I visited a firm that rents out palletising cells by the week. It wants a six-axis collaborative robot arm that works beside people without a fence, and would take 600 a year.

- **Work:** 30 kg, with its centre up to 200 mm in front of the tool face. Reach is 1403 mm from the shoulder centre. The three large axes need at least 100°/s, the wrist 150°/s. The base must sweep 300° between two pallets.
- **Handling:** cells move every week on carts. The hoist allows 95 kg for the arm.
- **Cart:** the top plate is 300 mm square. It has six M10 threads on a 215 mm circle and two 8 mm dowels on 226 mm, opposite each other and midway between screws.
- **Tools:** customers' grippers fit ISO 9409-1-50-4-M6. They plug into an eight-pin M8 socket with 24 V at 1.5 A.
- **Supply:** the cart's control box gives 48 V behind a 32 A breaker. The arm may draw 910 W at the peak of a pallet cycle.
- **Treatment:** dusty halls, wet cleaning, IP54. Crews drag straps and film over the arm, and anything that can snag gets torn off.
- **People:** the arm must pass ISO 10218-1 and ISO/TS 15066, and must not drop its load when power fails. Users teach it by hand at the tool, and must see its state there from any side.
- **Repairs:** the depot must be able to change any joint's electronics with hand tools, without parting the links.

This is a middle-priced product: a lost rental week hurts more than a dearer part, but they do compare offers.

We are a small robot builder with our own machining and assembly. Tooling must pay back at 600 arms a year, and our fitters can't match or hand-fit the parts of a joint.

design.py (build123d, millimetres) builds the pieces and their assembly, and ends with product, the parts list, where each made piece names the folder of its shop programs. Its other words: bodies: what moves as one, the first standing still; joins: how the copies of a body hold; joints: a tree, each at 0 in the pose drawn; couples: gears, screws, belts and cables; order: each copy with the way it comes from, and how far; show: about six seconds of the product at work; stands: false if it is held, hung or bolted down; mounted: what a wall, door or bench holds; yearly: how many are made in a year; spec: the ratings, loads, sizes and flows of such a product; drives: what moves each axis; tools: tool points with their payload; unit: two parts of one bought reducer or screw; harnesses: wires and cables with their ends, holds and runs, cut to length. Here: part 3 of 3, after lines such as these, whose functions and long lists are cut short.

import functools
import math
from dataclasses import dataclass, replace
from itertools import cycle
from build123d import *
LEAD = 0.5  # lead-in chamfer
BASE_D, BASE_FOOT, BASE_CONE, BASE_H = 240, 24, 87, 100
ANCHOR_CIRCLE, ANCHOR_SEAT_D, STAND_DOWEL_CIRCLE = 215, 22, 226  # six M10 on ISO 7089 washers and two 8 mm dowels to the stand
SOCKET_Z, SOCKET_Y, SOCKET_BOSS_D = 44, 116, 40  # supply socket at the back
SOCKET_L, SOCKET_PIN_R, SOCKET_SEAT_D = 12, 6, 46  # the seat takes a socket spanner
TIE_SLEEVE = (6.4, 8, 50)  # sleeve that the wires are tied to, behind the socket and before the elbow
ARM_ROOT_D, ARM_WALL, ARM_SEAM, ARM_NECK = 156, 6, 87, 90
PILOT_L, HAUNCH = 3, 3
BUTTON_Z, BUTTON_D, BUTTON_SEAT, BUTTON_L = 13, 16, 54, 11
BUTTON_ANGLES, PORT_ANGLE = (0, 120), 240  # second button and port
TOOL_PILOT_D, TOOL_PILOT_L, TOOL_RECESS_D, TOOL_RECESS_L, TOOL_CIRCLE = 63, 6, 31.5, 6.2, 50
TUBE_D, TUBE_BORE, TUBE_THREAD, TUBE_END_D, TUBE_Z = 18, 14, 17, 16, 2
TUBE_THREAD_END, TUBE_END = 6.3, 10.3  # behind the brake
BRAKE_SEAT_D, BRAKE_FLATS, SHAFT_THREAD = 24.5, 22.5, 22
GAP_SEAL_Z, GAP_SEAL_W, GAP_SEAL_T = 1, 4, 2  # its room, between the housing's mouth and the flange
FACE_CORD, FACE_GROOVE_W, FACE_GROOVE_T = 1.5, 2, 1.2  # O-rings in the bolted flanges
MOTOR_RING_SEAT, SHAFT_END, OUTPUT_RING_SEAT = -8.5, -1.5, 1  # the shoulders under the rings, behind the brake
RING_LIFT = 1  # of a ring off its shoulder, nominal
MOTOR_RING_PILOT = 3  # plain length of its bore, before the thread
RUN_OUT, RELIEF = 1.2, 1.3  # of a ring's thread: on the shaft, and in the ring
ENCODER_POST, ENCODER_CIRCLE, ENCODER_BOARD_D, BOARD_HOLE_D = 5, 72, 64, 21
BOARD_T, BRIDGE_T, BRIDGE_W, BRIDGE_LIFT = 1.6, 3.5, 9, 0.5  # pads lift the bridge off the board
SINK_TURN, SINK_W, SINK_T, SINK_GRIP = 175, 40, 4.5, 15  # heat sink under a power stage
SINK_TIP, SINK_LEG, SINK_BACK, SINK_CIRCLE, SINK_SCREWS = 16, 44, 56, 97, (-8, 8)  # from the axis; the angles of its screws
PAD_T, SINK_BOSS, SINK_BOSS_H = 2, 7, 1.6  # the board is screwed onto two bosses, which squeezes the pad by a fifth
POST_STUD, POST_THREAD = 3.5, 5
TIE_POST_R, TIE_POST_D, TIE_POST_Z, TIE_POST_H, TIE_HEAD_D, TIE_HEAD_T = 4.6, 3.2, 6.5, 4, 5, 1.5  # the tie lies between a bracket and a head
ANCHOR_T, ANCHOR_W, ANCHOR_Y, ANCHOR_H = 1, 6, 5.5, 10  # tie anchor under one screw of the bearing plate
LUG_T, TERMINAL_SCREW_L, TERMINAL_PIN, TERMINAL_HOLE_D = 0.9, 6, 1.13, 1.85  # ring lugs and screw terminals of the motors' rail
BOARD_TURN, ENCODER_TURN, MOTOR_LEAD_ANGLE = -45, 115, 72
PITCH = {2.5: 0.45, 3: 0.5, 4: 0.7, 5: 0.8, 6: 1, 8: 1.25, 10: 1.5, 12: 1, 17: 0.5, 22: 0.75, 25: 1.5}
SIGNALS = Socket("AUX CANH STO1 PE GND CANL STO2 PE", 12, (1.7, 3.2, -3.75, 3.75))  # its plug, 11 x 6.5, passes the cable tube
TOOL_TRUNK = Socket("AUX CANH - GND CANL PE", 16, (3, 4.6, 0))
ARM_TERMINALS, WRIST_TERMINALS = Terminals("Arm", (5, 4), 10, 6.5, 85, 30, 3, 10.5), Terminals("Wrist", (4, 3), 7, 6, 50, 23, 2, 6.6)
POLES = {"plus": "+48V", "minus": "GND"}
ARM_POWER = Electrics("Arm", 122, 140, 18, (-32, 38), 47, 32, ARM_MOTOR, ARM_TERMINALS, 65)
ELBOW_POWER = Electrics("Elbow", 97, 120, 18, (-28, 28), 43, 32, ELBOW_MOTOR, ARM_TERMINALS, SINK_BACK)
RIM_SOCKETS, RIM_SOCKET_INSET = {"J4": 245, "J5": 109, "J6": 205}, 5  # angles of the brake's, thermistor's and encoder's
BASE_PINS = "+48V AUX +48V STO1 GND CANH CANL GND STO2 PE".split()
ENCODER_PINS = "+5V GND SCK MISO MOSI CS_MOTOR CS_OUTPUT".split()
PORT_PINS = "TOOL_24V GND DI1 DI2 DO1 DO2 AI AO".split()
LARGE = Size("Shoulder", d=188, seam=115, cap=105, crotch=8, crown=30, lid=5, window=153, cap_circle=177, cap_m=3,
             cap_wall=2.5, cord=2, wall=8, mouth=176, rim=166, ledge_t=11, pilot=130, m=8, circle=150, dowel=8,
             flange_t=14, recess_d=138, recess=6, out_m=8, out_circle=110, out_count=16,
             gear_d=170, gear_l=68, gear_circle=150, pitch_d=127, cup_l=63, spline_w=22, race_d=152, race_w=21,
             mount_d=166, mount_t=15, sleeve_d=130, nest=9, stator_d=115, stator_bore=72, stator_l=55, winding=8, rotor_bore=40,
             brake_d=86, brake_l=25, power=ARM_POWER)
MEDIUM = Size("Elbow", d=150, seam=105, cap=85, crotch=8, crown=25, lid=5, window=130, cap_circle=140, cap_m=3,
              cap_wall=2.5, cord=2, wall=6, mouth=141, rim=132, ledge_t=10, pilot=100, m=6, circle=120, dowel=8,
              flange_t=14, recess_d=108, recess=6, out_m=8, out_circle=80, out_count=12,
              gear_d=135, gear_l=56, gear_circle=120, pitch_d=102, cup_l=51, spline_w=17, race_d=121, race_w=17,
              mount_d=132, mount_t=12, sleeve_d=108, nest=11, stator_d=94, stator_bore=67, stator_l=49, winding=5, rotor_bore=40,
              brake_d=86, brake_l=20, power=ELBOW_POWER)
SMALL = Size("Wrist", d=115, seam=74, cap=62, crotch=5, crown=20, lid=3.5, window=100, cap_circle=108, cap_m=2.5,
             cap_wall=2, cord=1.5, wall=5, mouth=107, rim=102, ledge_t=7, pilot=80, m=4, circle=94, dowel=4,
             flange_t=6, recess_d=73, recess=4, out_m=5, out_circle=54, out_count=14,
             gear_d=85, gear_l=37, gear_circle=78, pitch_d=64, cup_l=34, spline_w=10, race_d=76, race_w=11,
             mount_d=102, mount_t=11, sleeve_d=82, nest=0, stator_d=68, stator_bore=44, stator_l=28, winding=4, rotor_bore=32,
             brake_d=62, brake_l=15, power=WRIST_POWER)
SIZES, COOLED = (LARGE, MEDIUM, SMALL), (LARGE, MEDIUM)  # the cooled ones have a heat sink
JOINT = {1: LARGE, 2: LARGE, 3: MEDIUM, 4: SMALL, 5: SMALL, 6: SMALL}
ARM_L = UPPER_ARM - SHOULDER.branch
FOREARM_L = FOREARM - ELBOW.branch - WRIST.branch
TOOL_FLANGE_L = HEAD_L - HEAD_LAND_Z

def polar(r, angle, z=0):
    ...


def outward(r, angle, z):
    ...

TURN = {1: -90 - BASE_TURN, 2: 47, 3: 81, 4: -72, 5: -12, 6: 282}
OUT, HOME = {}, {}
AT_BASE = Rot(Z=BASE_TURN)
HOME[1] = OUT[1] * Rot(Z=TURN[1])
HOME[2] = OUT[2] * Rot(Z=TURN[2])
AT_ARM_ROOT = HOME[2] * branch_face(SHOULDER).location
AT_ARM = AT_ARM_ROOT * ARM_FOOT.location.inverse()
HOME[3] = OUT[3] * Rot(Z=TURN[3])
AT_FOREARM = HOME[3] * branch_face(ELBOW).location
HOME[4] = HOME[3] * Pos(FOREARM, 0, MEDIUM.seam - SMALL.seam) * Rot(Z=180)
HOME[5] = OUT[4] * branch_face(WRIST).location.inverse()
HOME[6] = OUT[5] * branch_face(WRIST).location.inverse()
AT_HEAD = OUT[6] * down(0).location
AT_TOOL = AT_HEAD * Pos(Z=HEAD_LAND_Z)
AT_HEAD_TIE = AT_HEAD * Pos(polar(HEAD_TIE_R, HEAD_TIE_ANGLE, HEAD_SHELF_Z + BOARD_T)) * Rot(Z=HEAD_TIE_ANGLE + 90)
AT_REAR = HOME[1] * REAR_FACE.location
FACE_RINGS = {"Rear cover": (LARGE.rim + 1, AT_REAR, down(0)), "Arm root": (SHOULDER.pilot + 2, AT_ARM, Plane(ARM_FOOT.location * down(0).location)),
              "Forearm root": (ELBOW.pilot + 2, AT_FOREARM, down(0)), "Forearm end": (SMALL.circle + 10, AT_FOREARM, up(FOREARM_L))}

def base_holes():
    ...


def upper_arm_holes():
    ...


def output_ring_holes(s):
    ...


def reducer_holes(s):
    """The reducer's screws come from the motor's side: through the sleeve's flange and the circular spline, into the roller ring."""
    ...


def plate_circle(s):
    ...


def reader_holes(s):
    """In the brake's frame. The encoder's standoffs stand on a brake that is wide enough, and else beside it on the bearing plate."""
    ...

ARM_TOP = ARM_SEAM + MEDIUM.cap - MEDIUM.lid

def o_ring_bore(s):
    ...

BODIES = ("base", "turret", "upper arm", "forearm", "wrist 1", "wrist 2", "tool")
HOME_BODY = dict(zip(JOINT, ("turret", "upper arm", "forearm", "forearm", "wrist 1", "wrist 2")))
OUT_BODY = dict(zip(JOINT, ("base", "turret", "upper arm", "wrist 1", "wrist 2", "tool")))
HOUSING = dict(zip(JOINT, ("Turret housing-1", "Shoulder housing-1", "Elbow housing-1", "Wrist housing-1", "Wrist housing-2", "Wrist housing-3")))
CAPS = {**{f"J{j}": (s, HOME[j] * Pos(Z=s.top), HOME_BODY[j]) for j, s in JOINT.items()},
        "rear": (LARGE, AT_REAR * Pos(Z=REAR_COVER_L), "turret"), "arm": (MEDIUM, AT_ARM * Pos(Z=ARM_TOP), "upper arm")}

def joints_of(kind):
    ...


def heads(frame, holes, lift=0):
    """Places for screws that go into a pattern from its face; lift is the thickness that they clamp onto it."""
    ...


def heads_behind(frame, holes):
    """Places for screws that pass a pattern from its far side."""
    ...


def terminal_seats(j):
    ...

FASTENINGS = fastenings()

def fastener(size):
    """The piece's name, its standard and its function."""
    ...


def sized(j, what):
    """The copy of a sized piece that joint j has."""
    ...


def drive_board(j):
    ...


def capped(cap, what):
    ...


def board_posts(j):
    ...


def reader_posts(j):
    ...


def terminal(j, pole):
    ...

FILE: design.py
def thermal_pad(j):
    return f"Thermal pad-{j}" if JOINT[j] == LARGE else sized(j, "thermal pad")


def screws(name):
    size, _, places = FASTENINGS[name]
    before = sum(len(v[2]) for v in list(FASTENINGS.values())[:list(FASTENINGS).index(name)] if v[0] == size)
    return [f"{fastener(size)[0]}-{before + k + 1}" for k in range(len(places))]


def point(frame, *xyz):
    return [round(v, 4) for v in (frame * Pos(Vector(*xyz))).position]


def way(frame, *xyz):
    return [round(v, 6) for v in (frame * Pos(Vector(*xyz))).position - frame.position]


# ---------------------------------------------------------------- pieces
# At the joints' full speed the windings give 38, 37 and 41 V at the peak between two leads, which leaves the 48 V rail room to drive the rated current.
# Size and ratio of the reducer; the motor's W, rated N m and A; the joint's rated and peak N m and degrees a second
RATING = {LARGE: (50, 160, 2450, 7.3, 52, 870, 1500, 120), MEDIUM: (40, 120, 1130, 4.5, 25, 400, 800, 120), SMALL: (25, 100, 500, 1.6, 10, 120, 200, 180)}
# Grams of output ring, roller ring, circular spline, flexspline, wave generator, stator and rotor
GRAMS = {LARGE: (1620, 2170, 1750, 380, 1150, 2200, 800), MEDIUM: (850, 1120, 860, 220, 580, 1100, 650), SMALL: (190, 300, 210, 70, 140, 390, 100)}
BRAKE = {LARGE: (10, 14, 780), MEDIUM: (8, 14, 620), SMALL: (2.4, 7, 220)}  # holding N m, W and grams
WHITE, ORANGE = "#f2f2f0", "#f4503c"

def pieces():
    made = lambda name, material, finish: {name: {"folder": name.lower().replace(" ", "_"), "material": material, "finish": finish}}
    bought = lambda name, what, material, grams, **more: {name: {"bought": what, "material": material, "finish": material, "grams": grams, **more}}
    thread = lambda male, d, z0, z1: {"male": male, "d": d, "pitch": PITCH[d], "from": [0, 0, z0], "to": [0, 0, z1]}
    tapped = lambda h: [{**thread(False, h.d, 0, 0), "from": point(spot, 0, 0, 0), "to": point(spot, 0, 0, -h.depth)} for spot in h.spots]
    standoff = lambda name, length: bought(name, f"hexagon standoff M3 x {length}, male-female", "brass", round(0.17 * length, 1),
                                           threads=[thread(True, 3, 0, -POST_STUD), thread(False, 3, length, max(length - POST_THREAD, 0.8))])
    out = {}
    for name in ("Base", "Turret housing", "Shoulder housing", "Upper arm", "Elbow housing", "Forearm", "Wrist housing"):
        out |= made(name, "aluminium A356", f"{WHITE} paint")
    out |= made("Rear cover", "aluminium 6061-T6", f"{WHITE} paint")
    out |= made("Base cover", "aluminium 5052-H32", "aluminium") | made("Base gasket", "rubber NBR", "black rubber")
    out |= {f"{name} O-ring": {"bought": f"ORING {bore}x{FACE_CORD}"} for name, (bore, _, _) in FACE_RINGS.items()}
    out |= made("Upper arm collar", "rubber EPDM", "#a4a6a6 rubber") | made("Forearm collar", "rubber EPDM", "#a4a6a6 rubber")
    out |= made("Head base", "aluminium 6061-T6", "aluminium") | made("Tool flange", "aluminium 6061-T6", "aluminium")
    out |= made("Light ring", "silicone", "#f6f8fa rubber") | made("Tube bridge", "aluminium A380", "aluminium")
    out |= made("Encoder board", "FR4", "green") | made("Tool board", "FR4", "green")
    for s in SIZES:
        size, ratio, watts, torque, amps = RATING[s][:5]
        reducer = f"strain wave reducer size {size}, {ratio}:1, high torque, with a crossed roller bearing of {s.race_d} pitch round its cup"
        motor = f"frameless servo motor {s.stator_d} x {s.stator_l}, 48 V {watts} W {torque} N m {amps} A, with thermistor"
        grams = GRAMS[s]
        out |= made(f"{s.name} cap", "ABS", f"{WHITE} plastic") | made(f"{s.name} cap ring", "ABS", f"{ORANGE} plastic")
        out |= made(f"{s.name} output flange", "steel C45", "blackened steel") | made(f"{s.name} cable tube", "steel C45", "blackened steel")
        out |= made(f"{s.name} motor sleeve", "aluminium 6061-T6", "aluminium") | made(f"{s.name} bearing plate", "aluminium 6061-T6", "aluminium")
        out |= made(f"{s.name} rotor shaft", "alloy steel 42CrMo4", "steel")
        out |= bought(f"{s.name} output ring", reducer, "steel", grams[0], threads=tapped(output_ring_holes(s)))
        out |= bought(f"{s.name} roller ring", reducer, "steel", grams[1], threads=tapped(reducer_holes(s)["ring"]))
        for part, g in zip(("circular spline", "flexspline", "wave generator"), grams[2:]):
            out |= bought(f"{s.name} {part}", reducer, "steel", g)
        out |= bought(f"{s.name} stator", motor, "steel", grams[5], finish="copper")
        out |= bought(f"{s.name} rotor", motor, "steel", grams[6], finish="blackened steel")
        out |= bought(f"{s.name} gap seal", f"thin-section rotary lip seal NBR {s.flange_d} x {s.mouth} x {GAP_SEAL_W}, steel-cored, without spring",
                      "rubber NBR", round(s.mouth / 25), finish="black rubber")
        out[f"{s.name} O-ring"] = {"bought": f"ORING {o_ring_bore(s)}x{s.cord}"}
    for s, (torque, watts, grams) in BRAKE.items():
        what = f"spring-applied disc brake {s.brake_d} x {s.brake_l}, {torque} N m, 48 V {watts} W"
        out |= bought(f"{s.name} brake", what, "steel", grams, finish="zinc steel", threads=tapped(reader_holes(s)) if s.brake_d > ENCODER_CIRCLE else [])
        out |= bought(f"{s.name} brake disc", what, "steel", grams // 7)
        out |= made(f"{s.power.name} drive board", "FR4", "green") | standoff(f"{s.name} standoff", s.post_l)
    for s in COOLED:
        out |= made(f"{s.name} heat sink", "aluminium 6063-T6", "aluminium")
    for name, p, grams in (("Thermal pad", ARM_POWER, 11), ("Elbow thermal pad", ELBOW_POWER, 9)):
        out |= bought(name, f"soft insulating thermal pad {p.shelf - SINK_TIP} x {SINK_W} x {PAD_T}, die-cut, 5 W/mK", "silicone", grams, finish="grey rubber")
    for t in (ARM_TERMINALS, WRIST_TERMINALS):
        for pole, m in zip(POLES, t.threads):
            out |= bought(f"{t.name} {pole} terminal", f"screw terminal M{m} for circuit boards, {t.side} x {t.side}, {t.amps} A", "brass", round(0.045 * t.side ** 2, 1),
                          finish="nickel", threads=[thread(False, m, t.height, 0)])
    out |= made("Encoder standoff", "stainless steel 303", "steel") | made("Wrist encoder standoff", "stainless steel 303", "steel")
    out |= bought("Tube bearing outer ring", "ball bearing 6704 2Z, 20 x 27 x 4", "steel", 4)
    out |= bought("Tube bearing inner ring", "ball bearing 6704 2Z, 20 x 27 x 4", "steel", 2)
    out |= bought("Shaft retaining ring", "single-turn spiral retaining ring for a 40 mm shaft", "spring steel", 2, flexible=True, finish="blackened steel")
    out |= bought("Bore retaining ring", "single-turn spiral retaining ring for a 52 mm bore", "spring steel", 2, flexible=True, finish="blackened steel")
    out["Anchor nut"] = {"bought": "ISO4032 M3"}
    out |= bought("Front bearing outer ring", "ball bearing 6808 2Z, 40 x 52 x 7", "steel", 21)
    out |= bought("Front bearing inner ring", "ball bearing 6808 2Z, 40 x 52 x 7", "steel", 12)
    out |= {"Rear bearing outer ring": {"bought": "BEARING 6805"}, "Rear bearing inner ring": {"bought": "BEARING 6805"}}
    out |= bought("Shaft seal", "shaft seal NBR 40 x 52 x 4", "rubber NBR", 6, finish="black rubber")
    out |= bought("Tube seal", "shaft seal NBR 18 x 24 x 3", "rubber NBR", 1, finish="black rubber")
    out |= bought("Wave washer", "wave washer for a 37 mm bearing seat, 80 N", "spring steel", 1, flexible=True, finish="blackened steel")
    out |= bought("Cable bush", "flanged nylon bush 14 x 16", "PA6", 1, finish="black plastic")
    out |= bought("Tie anchor", "nylon cable tie anchor for an M3 screw", "PA6", 0.15, finish="white plastic")
    out |= bought("Motor encoder ring", "absolute magnetic nonius ring 56 mm, 64/63 pole pairs, on a threaded steel hub", "steel", 45,
                  finish="blackened steel", threads=[thread(False, SHAFT_THREAD, MOTOR_RING_SEAT + RING_LIFT + MOTOR_RING_PILOT, SHAFT_END)])
    out |= bought("Output encoder ring", "absolute magnetic nonius ring 37 mm, 32/31 pole pairs, on a threaded steel hub", "steel", 13,
                  finish="blackened steel", threads=[thread(False, TUBE_THREAD, OUTPUT_RING_SEAT + RING_LIFT + RELIEF, TUBE_THREAD_END + 2 * LEAD)])
    out |= bought("Tie post", "spacer 6.4 x 8 x 50", "stainless steel", 7)
    out |= bought("Button", "flush push button 12 mm with a slotted bezel, IP65, 24 V 0.1 A", "stainless steel", 7, threads=[thread(True, 12, 0, -BUTTON_L)])
    out |= bought("Tool port", "M8 panel socket with a slotted bezel, 8 pins, 30 V 1.5 A", "stainless steel", 7, threads=[thread(True, 12, 0, -BUTTON_L)])
    out |= bought("Base socket", "M23 hybrid panel connector, 100 V: 4 power pins of 30 A, 5 signal pins of 7 A and earth", "brass", 70,
                  finish="nickel", threads=[thread(True, 25, 0, -SOCKET_L)])
    return out | {fastener(size)[0]: {"bought": fastener(size)[1]} for size, _, _ in FASTENINGS.values()}


def bodies():
    out = {name: [] for name in (*BODIES, *(f"rotor {j}" for j in JOINT))}
    out["base"] += ["Base-1", "Base socket-1", "Base gasket-1", "Base cover-1", "Tie post-1"]
    out["turret"] += ["Rear cover-1", "Rear cover O-ring-1"]
    out["upper arm"] += ["Upper arm-1", "Upper arm collar-1", "Arm root O-ring-1", "Tie post-2"]
    out["forearm"] += ["Forearm-1", "Forearm collar-1", "Forearm root O-ring-1", "Forearm end O-ring-1"]
    out["tool"] += ["Head base-1", "Light ring-1", "Tool board-1", "Tie anchor-7", "Anchor nut-1", "Tool flange-1", "Button-1", "Button-2", "Tool port-1"]
    for j in JOINT:
        out[OUT_BODY[j]] += [*(sized(j, n) for n in ("output flange", "cable tube", "output ring", "flexspline")),
                             *(f"{n}-{j}" for n in ("Cable bush", "Output encoder ring", "Tube bearing inner ring"))]
        out[HOME_BODY[j]] += [HOUSING[j], *(sized(j, n) for n in ("gap seal", "roller ring", "circular spline", "motor sleeve", "stator", "bearing plate")),
                              sized(j, "brake"), drive_board(j), *(terminal(j, pole) for pole in POLES), *board_posts(j), *reader_posts(j),
                              *(f"{n}-{j}" for n in ("Shaft seal", "Bore retaining ring", "Front bearing outer ring", "Tube bearing outer ring",
                                                     "Rear bearing outer ring", "Wave washer", "Tie anchor", "Encoder board", "Tube bridge"))]
        out[f"rotor {j}"] += [*(sized(j, n) for n in ("rotor shaft", "rotor", "wave generator")), sized(j, "brake disc"),
                              *(f"{n}-{j}" for n in ("Tube seal", "Shaft retaining ring", "Front bearing inner ring", "Rear bearing inner ring",
                                                     "Motor encoder ring"))]
    for j in joints_of(COOLED):
        out[HOME_BODY[j]] += [sized(j, "heat sink"), thermal_pad(j)]
    for cap, (_, _, body) in CAPS.items():
        out[body] += [capped(cap, n) for n in ("cap", "cap ring", "O-ring")]
    for name, (_, body, _) in FASTENINGS.items():
        out[body] += screws(name)
    return out


def joins():
    out = [["Upper arm collar-1", "Upper arm-1", "press"], ["Forearm collar-1", "Forearm-1", "press"]]  # rubber, stretched over the flange
    seats = {"arm dowel": "Upper arm-1", "forearm dowel": "Forearm-1", "wrist dowel": "Forearm-1", "head dowel": "Head base-1"}
    out += [[capped(cap, "O-ring"), capped(cap, "cap"), "press"] for cap in CAPS]  # stretched into its groove
    out += [[thermal_pad(j), sized(j, "heat sink"), "glue"] for j in joints_of(COOLED)]  # self-adhesive
    for j in JOINT:
        flange, tube, sleeve, shaft = (sized(j, n) for n in ("output flange", "cable tube", "motor sleeve", "rotor shaft"))
        seats |= {f"J{j} dowel": flange, f"J{j} drive dowel": sleeve}
        out += [[post, sized(j, "brake" if JOINT[j] in COOLED else "bearing plate"), "press"] for post in reader_posts(j)]
        out += [[terminal(j, pole), drive_board(j), "solder"] for pole in POLES]
        out += [[f"Tube bearing outer ring-{j}", f"Tube bridge-{j}", "glue"]]  # the inner ring floats on its hub
        out += [[f"Motor encoder ring-{j}", shaft, "glue"], [f"Output encoder ring-{j}", tube, "glue"]]  # thread locker, where they touch the gauge
        out += [[sized(j, "stator"), sleeve, "glue"], [sized(j, "rotor"), shaft, "glue"], [tube, flange, "press"], [sized(j, "gap seal"), HOUSING[j], "press"],
                [f"Shaft seal-{j}", sleeve, "press"], [f"Tube seal-{j}", shaft, "press"], [f"Cable bush-{j}", flange, "glue"],
                [f"Front bearing inner ring-{j}", shaft, "press"], [f"Rear bearing inner ring-{j}", shaft, "press"],
                [f"Front bearing outer ring-{j}", sleeve, "glue"]]  # a press fit would let go in warm aluminium
    return out + [[dowel, seat, "press"] for name, seat in seats.items() for dowel in screws(name)]


# ---------------------------------------------------------------- order of assembly
def put(copies, frame, travel):
    """A step along a frame's z: from above, or from below if the travel is negative."""
    return {"put": [copies] if isinstance(copies, str) else copies, "from": way(frame, 0, 0, math.copysign(1, travel)), "travel": abs(travel)}


def fasten(name, reach=20):
    size, _, places = FASTENINGS[name]
    return put(screws(name), places[0], float(size.split("x")[1]) + reach)


def fasten_from_side(name, frame, side=None, reach=60):
    """Where a link stands over the screws, each is brought in from one side of a frame, or else toward its axis."""
    sideways = lambda place: way(frame, *(side or (frame.inverse() * place).position.project_to_plane(Plane.XY) * 3))
    return [{"put": [screw], "path": [way(place, 0, 0, reach), sideways(place)]} for screw, place in zip(screws(name), FASTENINGS[name][2])]


def group(name, first, *rest):
    return {"group": name, "steps": [{"put": [first]}, *rest]}


def build_drive(j):
    """A drive is built on the bench, without its housing, which gets its seal."""
    at, far, n = HOME[j], JOINT[j].top + 40, lambda what: f"{what}-{j}"
    return [
        group(f"J{j} housing", HOUSING[j], put(sized(j, "gap seal"), at, -20)),
        group(f"J{j} bridge", n("Tube bridge"), put([n("Tube bearing outer ring"), n("Tube bearing inner ring")], at, -20)),
        group(f"J{j} rotor", sized(j, "rotor shaft"), put(sized(j, "rotor"), at, far), put(n("Tube seal"), at, -20)),
        group(f"J{j} output", sized(j, "output flange"), put(sized(j, "cable tube"), at, 40), put(n("Cable bush"), at, -20), fasten(f"J{j} dowel")),
        group(f"J{j} drive", sized(j, "motor sleeve"), fasten(f"J{j} drive dowel"),
              put([n("Front bearing outer ring"), n("Front bearing inner ring")], at, -30), put(n("Bore retaining ring"), at, -20),
              put(sized(j, "stator"), at, far), put(f"@J{j} rotor", at, far), put(n("Shaft retaining ring"), at, -20),
              put(n("Shaft seal"), at, -20), put(sized(j, "wave generator"), at, -far), fasten(f"J{j} wave"),
              put([sized(j, part) for part in ("circular spline", "roller ring", "output ring", "flexspline")], at, -far), fasten(f"J{j} reducer", 80),
              put([n("Rear bearing outer ring"), n("Rear bearing inner ring")], at, far), put(n("Wave washer"), at, far),
              put(sized(j, "bearing plate"), at, far), put(n("Tie anchor"), at, far), fasten(f"J{j} plate"),
              put([sized(j, "brake"), sized(j, "brake disc")], at, far), fasten(f"J{j} brake"), put(reader_posts(j), at, 40),
              put(n("Motor encoder ring"), at, far),
              put(f"@J{j} output", at, -far), fasten(f"J{j} output"), put(n("Output encoder ring"), at, far),
              put(n("Encoder board"), at, 40), put(f"@J{j} bridge", at, 40),
              fasten(f"J{j} bridge"), put(board_posts(j), at, 60))]


def mount(j):
    return fasten(f"J{j} mount", 120)


def fit_board(j):
    sink = [put(sized(j, "heat sink"), HOME[j], 80), fasten(f"J{j} sink", 50), put(thermal_pad(j), HOME[j], 40)] if JOINT[j] in COOLED else []
    return [group(f"J{j} board", drive_board(j), put([terminal(j, pole) for pole in POLES], HOME[j], 20)),
            *sink, put(f"@J{j} board", HOME[j], 60), *(fasten_from_side("J1 board", HOME[1], (-LARGE.d, 0, 0)) if j == 1 else [fasten(f"J{j} board")]),
            *(fasten(f"J{j} {pole}") for pole in POLES)]


def close(cap):
    seat = CAPS[cap][1]
    return [group(f"{cap} cap", capped(cap, "cap"), put(capped(cap, "O-ring"), seat, -20)),
            put(f"@{cap} cap", seat, 30), put(capped(cap, "cap ring"), seat, 30), fasten(f"{cap} cap")]


def order():
    side = lambda angle: AT_TOOL * outward(0, angle, 0).location
    return [
        *(step for j in JOINT for step in build_drive(j)),
        group("forearm", "Forearm-1", fasten("forearm dowel"), fasten("wrist dowel"), put("Forearm root O-ring-1", AT_FOREARM, -20),
              put("Forearm end O-ring-1", AT_FOREARM, 20), put("@J4 housing", AT_FOREARM, 40), fasten("wrist", FOREARM_L)),
        # The wrist is built from the tool end: each drive is bolted to the next link, and its housing slides over it.
        group("wrist", "Head base-1", fasten("head dowel"),
              *(step for j in (6, 5) for step in (put(f"@J{j} drive", HOME[j], 40), fasten(f"J{j} link"), put(f"@J{j} housing", HOME[j], 160), mount(j))),
              put("@J4 drive", HOME[4], 40), fasten("J4 link"), put("@forearm", HOME[4], 160), mount(4)),
        # The shoulder's link screws are driven through the turret's rear opening, before the turret gets its own drive.
        group("shoulder", "@J1 housing", put("@J2 drive", HOME[2], 40), fasten("J2 link", 200), put("@J2 housing", HOME[2], 240), mount(2)),
        group("upper arm", "Upper arm-1", fasten("arm dowel"), put("Arm root O-ring-1", AT_ARM_ROOT, -20)),
        group("rear cover", "Rear cover-1", put("Rear cover O-ring-1", AT_REAR, -20)),
        group("tool flange", "Tool flange-1", *(put(f"Button-{k + 1}", side(angle), 30) for k, angle in enumerate(BUTTON_ANGLES)),
              put("Tool port-1", side(PORT_ANGLE), 30)),
        group("tool board", "Tool board-1", put("Tie anchor-7", AT_HEAD, 20), fasten("head tie"), put("Anchor nut-1", AT_HEAD, -20)),
        # The base stands on an open frame, so that its inside is reached from below.
        {"put": ["Base-1"]}, put("Base socket-1", AT_BASE * outward(0, 90, 0).location, 40), fasten("earth"), fasten("inner earth"),
        put("@J1 drive", HOME[1], 40), fasten("J1 link", 90), put("Tie post-1", AT_BASE, -100), fasten("tie post", 50),
        put("@shoulder", HOME[1], 240), mount(1), put("@rear cover", AT_REAR, 30), fasten("rear cover"),
        # Each collar is stretched over its flange beforehand and waits on the tube until the screws are tight; only its last slide is listed
        put("@upper arm", AT_ARM_ROOT, 40), *fasten_from_side("arm root", AT_ARM_ROOT), put("Upper arm collar-1", AT_ARM_ROOT, 60),
        put("@J3 drive", HOME[3], 40), fasten("J3 link", 160), put("Tie post-2", AT_ARM, ARM_TOP), fasten("arm tie post", 110),
        put("@J3 housing", HOME[3], 220), mount(3),
        put("@wrist", AT_FOREARM, 40), *fasten_from_side("forearm root", AT_FOREARM), put("Forearm collar-1", AT_FOREARM, 60),
        *(step for j in JOINT for step in fit_board(j)),
        put("@tool board", AT_HEAD, 30), fasten("tool board"), put("Light ring-1", AT_HEAD, 30),
        put("@tool flange", AT_HEAD, 40), fasten("head"),
        put("Base gasket-1", AT_BASE, -20), put("Base cover-1", AT_BASE, -20), fasten("base cover"),
        *(step for cap in CAPS for step in close(cap))]


# ---------------------------------------------------------------- wiring
# +48V   the motors' rail: from the control box through the base socket, and from drive board to drive board. The arm draws 12.5 A on average and 19 A
#        at the peak of its rated cycle. Each pole is two wires in one ring lug; the lugs in and out share a terminal's screw, so only a drive's own
#        current enters its board. Behind the box's 32 A breaker (curve C) the wires bear 49 A without end up to the elbow, and 36 A in the wrist,
#        whose three motors take 35 A at their rating. J2 at its rating would take 56 A, but the controller holds the arm to 910 W.
#        The box holds the contactor and the braking resistor.
# AUX    48 V from the box, fused there at 4 A, which stays on in a stop: 1.3 A for the brakes, 0.4 A for the boards, 0.9 A for the tool.
#        Each brake, each drive's converter and the tool board has a fuse of its own. No motor can feed this rail.
# 12 V   5 V and 3.3 V are made from AUX on each drive board, for its gate drivers, encoder board and processor (0.3 A).
# 24 V   is made from AUX on the tool board: 1.5 A for the tool port, and the light ring.
# STO1   and STO2: 24 V each from the box while its stop button is out. STO1 switches the gate drivers' supply and STO2 enables them. Each also has a
#        switch in series with the brake coil, so either one takes the torque off and closes the brakes. The processors can only read them.
#        To free a person, the box's hold-to-run key raises both with the contactor open: a brake is then released without drive power.
# PE     from the base socket to a screw in the base, and on to each board's standoffs.
# Each drive board feeds its motor (J3), brake (J4), thermistor (J5) and encoder board (J6). AUX, STO, PE and CAN come and go at J1 and J2;
# CAN ends on the tool board. The buttons reach the tool board at J3 and J4, the port at J2.
# Each section is made and tested whole: its plug, and then its lugs, pass the cable tube and the board's hole.
# Through each joint the wires are fine-stranded and lie loose, up to the last drive in a braid. They are tied on both sides, untwisted in the middle of its range.
TRUNK = {1: ("4 mm2", 46, 308), 2: ("4 mm2", 46, 267), 3: ("4 mm2", 46, 640), 4: ("2.5 mm2", 35, 490),
         5: ("2.5 mm2", 24, 172), 6: ("2.5 mm2", 12, 172), 7: ("AWG22", 1, 147)}  # into each board: wire, amps and length between the ties
TAILS = {LARGE: {"axis": (32, 40, 41), "branch": (50, 59, 63), "brake": 49, "encoder": 55},  # from a tie: to the plug, to plus and to minus
         MEDIUM: {"axis": (31, 35, 36), "branch": (43, 51, 56), "brake": 41, "encoder": 46},
         SMALL: {"axis": (30, 24, 26), "branch": (36, 41, 44), "brake": 39, "encoder": 29}}
MOTOR_LEADS = {LARGE: ("AWG14", 2.5, 84, 91), MEDIUM: ("AWG14", 2.6, 78, 81), SMALL: ("AWG18", 1.8, 62, 72)}  # wire, pitch, length, the thermistor's length
BUNDLE_R = (4.3, 3.7, 1.7)  # of the trunk up to the elbow, in the wrist, and to the tool
SOCKET_LEAD, EARTH_LEAD, HEAD_LEAD, ELBOW_LEAD, TOOL_TAIL = 31, 88, 56, 258, 30


def spot(frame, r, angle, z):
    return point(frame, *polar(r, angle, z))


def radial(frame, angle):
    return way(frame, *polar(1, angle))


def plug(board, ref, **how):
    return {"board": board, "ref": ref, "after": board, **how}


def drive_plug(j, ref):
    return plug(drive_board(j), ref, after=f"@J{j} board")


def joint_harnesses(j):
    s, at, board = JOINT[j], HOME[j], f"@J{j} board"
    p, rim, mouth_z = s.power, s.power.board_d / 2 + 3, s.board_z + BOARD_T + 2
    gauge, pitch, phase_l, thermistor_l = MOTOR_LEADS[s]
    exit_z = s.sleeve_z + s.stator_z + s.stator_l - s.winding / 2
    winding = at * outward(s.stator_d / 2 - 2.5, MOTOR_LEAD_ANGLE, exit_z).location
    names = [*(f"{phase}{k + 1}" for k, phase in enumerate(p.motor.pins)), "T1", "T2"]
    leads = {name: point(winding, (k % 4 - 1.5) * pitch, (k // 4 - (len(names) - 4) / 8) * pitch, 0) for k, name in enumerate(names)}
    colours = dict(zip("UVW", ("red", "white", "black")))
    brake, thermistor, encoder = RIM_SOCKETS.values()
    return [
        {"name": f"J{j} motor", "after": sized(j, "stator"),
         "ends": {"stator": {"on": sized(j, "stator"), "by": "lead", "at": point(winding, 0, 0, 0), "out": way(winding, 0, 0, 1), "pins": leads},
                  "phases": drive_plug(j, "J3"), "heat": drive_plug(j, "J5")},
         "runs": [["stator", phase_l, "phases"],
                  ["stator", thermistor_l, spot(at, s.sleeve_d / 2 + 4, MOTOR_LEAD_ANGLE + 10, s.plate_z), spot(at, rim, thermistor, s.board_z - 4), "heat"]],
         "wires": [*([phase, f"stator.{names[k]}", f"phases.{k + 1}", f"{gauge} {colours[phase]} PTFE", RATING[s][4] / p.motor.pins.count(phase)]
                     for k, phase in enumerate(p.motor.pins)),
                   ["NTC", "stator.T1", "heat.1", "AWG28 yellow PTFE", 0.01], ["GND", "stator.T2", "heat.2", "AWG28 yellow PTFE", 0.01]]},
        {"name": f"J{j} brake", "after": board,
         "ends": {"coil": {"on": sized(j, "brake"), "by": "lead", "at": spot(at, s.brake_d / 2, brake, s.brake_end - 4),
                           "out": radial(at, brake), "row": radial(at, brake + 90), "pitch": 1.5},
                  "drive": drive_plug(j, "J4")},
         "runs": [["coil", TAILS[s]["brake"], spot(at, rim, brake, s.board_z - 4), "drive"]],
         "wires": [["COIL", "coil.1", "drive.1", "AWG26 red PTFE", 0.3], ["BRAKE", "coil.2", "drive.2", "AWG26 blue PTFE", 0.3]]},
        {"name": f"J{j} encoder", "after": board,
         "ends": {"reader": plug(f"Encoder board-{j}", "J1"), "drive": drive_plug(j, "J6")},
         "runs": [["reader", TAILS[s]["encoder"], spot(at, rim + 1, encoder, mouth_z - 5), "drive"]],
         "wires": [[net, f"reader.{k + 1}", f"drive.{k + 1}", f"AWG28 {colour} PTFE", 0.2 if k < 2 else 0.01]
                   for k, (net, colour) in enumerate(zip(ENCODER_PINS, "red black yellow green blue white grey".split()))]}]


def trunk_ends(j, side, ref):
    """The plug and the two lugs of a section on one side of a drive board, each with its tail.
    The lugs that lead on lie on those that come in, all with their barrels toward the board."""
    s, t, ends = JOINT[j], JOINT[j].power.terminals, {"": drive_plug(j, ref)}
    leads_on = (side == "axis") == s.turned_round
    for pole, m, seat, y in zip(POLES, t.threads, terminal_seats(j), (t.apart / 2, -t.apart / 2)):
        out = -Vector(s.power.terminal_x, y).normalized() if side == "axis" else (1, 0, 0)
        ends[f" {pole}"] = {"on": terminal(j, pole), "by": f"ring M{m}", "mm2": t.lug, "after": f"@J{j} board",
                            "at": point(seat, 0, 0, t.height + LUG_T * (1 + leads_on)), "out": way(seat, *out), "row": way(seat, 0, 0, -1)}
    return {name: (end, tail) for (name, end), tail in zip(ends.items(), TAILS[s][side])}


def axis_side(j, bundle_r=None):
    """From a drive board over its tie post and through the cable tube: the ends, the tie, and the way on."""
    s, at = JOINT[j], HOME[j]
    tie = spot(at, TIE_POST_R - (bundle_r or BUNDLE_R[s == SMALL]), ENCODER_TURN, s.bridge_z + TIE_POST_Z + TIE_POST_H / 2)
    return (trunk_ends(j, "axis", "J2"), {"tie": f"Tube bridge-{j}", "at": tie, "along": way(at, 0, 0, 1)},
            [point(at, 0, 0, z) for z in (s.brake_end, s.sleeve_z, -PILOT_L)])


def branch_side(j):
    """From a drive board down past its tie anchor and out through the branch."""
    s, at = JOINT[j], HOME[j]
    r = plate_circle(s) / 2 + ANCHOR_W / 2 - 0.5 + BUNDLE_R[s != LARGE]
    return (trunk_ends(j, "branch", "J1"), {"tie": f"Tie anchor-{j}", "at": point(at, r, ANCHOR_Y, s.brake_z + ANCHOR_H - 3), "along": way(at, 0, 0, 1)},
            [point(at, s.d / 2 - 4, 0, s.seam + (2 if s == SMALL else 4))])


def contacts(end, nets):
    """Where each net is on an end, from its nets by pin."""
    return {net: [f"{end}.{n + 1}" for n, other in enumerate(nets) if other == net] for net in nets}


def drive_contacts(end):
    """On a drive board the motors' rail and its return go to the lugs."""
    return contacts(end, SIGNALS.pins) | {net: [f"{end} {pole}.1"] * 2 for pole, net in POLES.items()}


def conductors(k, first, second):
    """The wires and the CAN pair of section k between the contacts of its ends a and b."""
    gauge, amps, _ = TRUNK[k]
    pairs = lambda net: list(zip(cycle(first.get(net, ())), second.get(net, ())))
    kinds = {"+48V": (f"{gauge} red", amps), "GND": (f"{gauge} black", amps), "PE": ("AWG20 green-yellow", 0),
             "AUX": ("AWG22 brown", min(amps, 2.6)), "STO1": ("AWG24 orange", 0.01), "STO2": ("AWG24 violet", 0.01)}
    return {"wires": [[net, a, b, f"{kind} PTFE flex", round(load / len(pairs(net)), 2)] for net, (kind, load) in kinds.items() for a, b in pairs(net)],
            "cables": [{"kind": "2x0.14 twisted pair robot cable, PTFE", "d": 1.7, "from": "a", "to": "b",
                        "cores": [[net, *(pin[2:] for pin in pairs(net)[0]), colour, 0.05] for net, colour in (("CANH", "yellow"), ("CANL", "green"))]}]}


def tails(name, ends):
    """The ends on one board under their names, and the runs from their tie to them."""
    return {name + what: end for what, (end, _) in ends.items()}, [[f"t{name}", tail, name + what] for what, (_, tail) in ends.items()]


def braided(*via):
    return {"via": list(via), "cover": "braid"}


THREADED = "Forearm collar-1"  # the trunk is threaded and tied once the links stand, before the boards go in


def trunk(k, start, end, *between):
    """The section from drive k - 1 to drive k."""
    (a, tie_a, way_a), (b, tie_b, way_b) = start(k - 1), end(k)
    (ends_a, tails_a), (ends_b, tails_b) = tails("a", a), tails("b", b)
    return {"name": f"J{k - 1} to J{k}", "after": THREADED, "ends": ends_a | ends_b, "holds": {"ta": tie_a, "tb": tie_b},
            "runs": [braided("ta", TRUNK[k][2], *way_a, *between, *reversed(way_b), "tb"), *tails_a, *tails_b],
            **conductors(k, drive_contacts("a"), drive_contacts("b"))}


def upper_arm_harness():
    """Its long run is tied before the elbow, so that only the last stretch twists."""
    harness = trunk(3, branch_side, axis_side)
    post = heads_behind(AT_ARM, upper_arm_holes()["tie post"])[0]
    harness["holds"]["post"] = {"tie": "Tie post-2", "at": point(post, 0, TIE_SLEEVE[1] / 2 + BUNDLE_R[0] + 0.4, TIE_SLEEVE[2] - 7), "along": way(AT_ARM, 1, 0, 0)}
    harness["runs"][0]["via"] = ["ta", TRUNK[3][2], *branch_side(2)[2], point(AT_ARM, ARM_L, 0, ARM_SEAM), "post", ELBOW_LEAD, *reversed(axis_side(3)[2]), "tb"]
    return harness


def base_harness():
    b, tie, tube = axis_side(1)
    ends, runs = tails("b", b)
    stud = heads(AT_BASE, base_holes()["inner earth"])[0]
    back = AT_BASE * outward(SOCKET_Y - SOCKET_L, 90, SOCKET_Z).location
    socket = contacts("a", BASE_PINS)
    section_1 = conductors(1, socket | {"PE": ["stud.1"]}, drive_contacts("b"))
    section_1["wires"].append(["PE", *socket["PE"], "stud.1", "AWG16 green-yellow PTFE flex", 0])
    fork = point(AT_BASE, -TIE_SLEEVE[1] / 2 - BUNDLE_R[0] - 0.2, LARGE.circle / 2, SOCKET_Z)
    return {"name": "Base to J1", "after": THREADED,
            "ends": {"a": {"on": "Base socket-1", "by": "solder", "after": "Base socket-1", "at": point(back, 0, 0, 0), "out": way(back, 0, 0, -1),
                           "pins": {str(k + 1): spot(back, SOCKET_PIN_R, 36 * k, 0) for k in range(len(BASE_PINS))}},
                     **ends, "stud": {"on": screws("inner earth")[0], "by": "ring M4", "at": point(stud, 0, 0, 0),
                                      "out": radial(AT_BASE, 360 / 7 - 90), "row": [0, 0, -1]}},
            "holds": {"tb": tie, "fork": {"tie": "Tie post-1", "at": fork, "along": way(AT_BASE, 0, -1, 0)}},
            "runs": [["a", SOCKET_LEAD, "fork"], braided("fork", TRUNK[1][2], [0, 0, BASE_H - 25], *reversed(tube), "tb"), *runs, ["fork", EARTH_LEAD, "stud"]],
            **section_1}


def tool_harnesses():
    ends, tie, tube = axis_side(6, BUNDLE_R[2])
    a, tail = ends[""]
    anchor = {"tie": "Tie anchor-7", "after": "@tool board", "at": point(AT_HEAD_TIE, ANCHOR_W / 2 - 1.5, ANCHOR_Y + 3.8, 3), "along": way(AT_HEAD, 0, 0, 1)}
    out = [{"name": "J6 to tool", "after": THREADED, "ends": {"a": a, "b": plug("Tool board-1", "J1", after="@tool board")}, "holds": {"ta": tie, "tb": anchor},
            "runs": [["a", tail, "ta", TRUNK[7][2], *tube, "tb", TOOL_TAIL, "b"]], **conductors(7, contacts("a", SIGNALS.pins), contacts("b", TOOL_TRUNK.pins))}]
    units = (("Button-1", BUTTON_ANGLES[0], "J3", ("KEY1", "GND")), ("Button-2", BUTTON_ANGLES[1], "J4", ("KEY2", "GND")),
             ("Tool port-1", PORT_ANGLE, "J2", PORT_PINS))
    for copy, angle, ref, pins in units:
        back = AT_TOOL * outward(BUTTON_SEAT - BUTTON_L, angle, BUTTON_Z - 1.5).location
        out.append({"name": copy.replace("-", " "), "after": "Light ring-1",
                    "ends": {"unit": {"on": copy, "by": "lead", "at": point(back, 0, 0, 0), "out": way(back, 0, 0, -1), "row": way(back, 1, 0, 0), "pitch": 1},
                             "board": {"board": "Tool board-1", "ref": ref}},
                    "runs": [["unit", HEAD_LEAD, "board"]],
                    "wires": [[net, f"unit.{k + 1}", f"board.{k + 1}", f"AWG{26 if len(pins) > 2 else 28} {colour} PTFE",
                               1.5 if len(pins) > 2 and k < 2 else 0.1]
                              for k, (net, colour) in enumerate(zip(pins, "red black white brown green yellow grey blue".split()))]})
    return out


def harnesses():
    down_the_forearm = [point(AT_FOREARM, 0, 0, z) for z in (0, FOREARM_L)]
    return [base_harness(), trunk(2, branch_side, axis_side), upper_arm_harness(),
            trunk(4, branch_side, branch_side, *down_the_forearm), trunk(5, axis_side, branch_side), trunk(6, axis_side, branch_side),
            *tool_harnesses(), *(h for j in JOINT for h in joint_harnesses(j))]


# ---------------------------------------------------------------- axes
def axis(j):
    """The range is the controller's, with no hard stops: 175 degrees each way from the middle, at the elbow 160."""
    middle = {1: -90, 2: 90, 3: 180, 4: -90, 5: -90, 6: 285}[j] - TURN[j]
    travel = 160 if j == 3 else 175
    return {"name": f"J{j}", "type": "hinge", "on": BODIES[j - 1], "moves": BODIES[j], "at": point(HOME[j], 0, 0, JOINT[j].flange_t + JOINT[j].race_w / 2),
            "axis": way(HOME[j], 0, 0, 1), "range": [middle - travel, middle + travel]}


def rotor_axis(j):
    return {"name": f"motor {j}", "type": "hinge", "on": HOME_BODY[j], "moves": f"rotor {j}",
            "at": point(HOME[j], 0, 0, JOINT[j].sleeve_z + JOINT[j].stator_z), "axis": way(HOME[j], 0, 0, 1)}


product = {
    "name": "Six-axis collaborative robot arm, 30 kg",
    "yearly": 600,
    "pieces": pieces(),
    "bodies": bodies(),
    "joins": joins(),
    "joints": [*map(axis, JOINT), *map(rotor_axis, JOINT)],
    # The flexspline turns against the motor; in the first three joints it stands, and the housing turns with the motor.
    "couples": [{"follows": f"motor {j}", "drive": f"J{j}", "ratio": RATING[s][1] * (1 if j <= 3 else -1),
                 "between": [sized(j, "wave generator"), sized(j, "flexspline")], "unit": True} for j, s in JOINT.items()],
    # Rated torque is the motor's, times the ratio and an efficiency of 0.75.
    "drives": [{"joint": f"J{j}", "by": [sized(j, "stator"), sized(j, "rotor")],
                **dict(zip(("rated", "peak", "speed"), RATING[s][5:])), "brake": True} for j, s in JOINT.items()],
    "tools": [{"on": "Tool flange-1", "at": point(AT_TOOL, 0, 0, TOOL_FLANGE_L + TOOL_PILOT_L), "payload_kg": 30}],
    "harnesses": harnesses(),
    "order": order(),
    "show": [{"move": {"J1": 40, "J2": 78, "J3": 24, "J4": 2, "J5": 12, "J6": 90}, "seconds": 1.3},
             {"move": {"J2": 92, "J3": 17, "J4": 23}, "seconds": 0.7},
             {"move": {"J2": 63, "J3": 29, "J4": -18}, "seconds": 0.7},
             {"move": {"J1": 150, "J5": 72, "J6": -90}, "seconds": 1.5},
             {"move": {"J2": 98, "J3": 39, "J4": 7, "J5": 12}, "seconds": 0.9},
             {"move": {"J1": 0, "J2": 0, "J3": 0, "J4": 0, "J5": 0, "J6": 0}, "seconds": 2}],
    "stands": False,
    "mounted": ["Base-1"],  # six M10 bolts and two dowels, which belong to the stand
    "spec": {"grams": 85000, "volts": 48, "watts": 910, "ip": 54, "mates": [["Tool flange-1", f"PCD {TOOL_CIRCLE}"], ["Base-1", f"PCD {ANCHOR_CIRCLE}"]]},
}
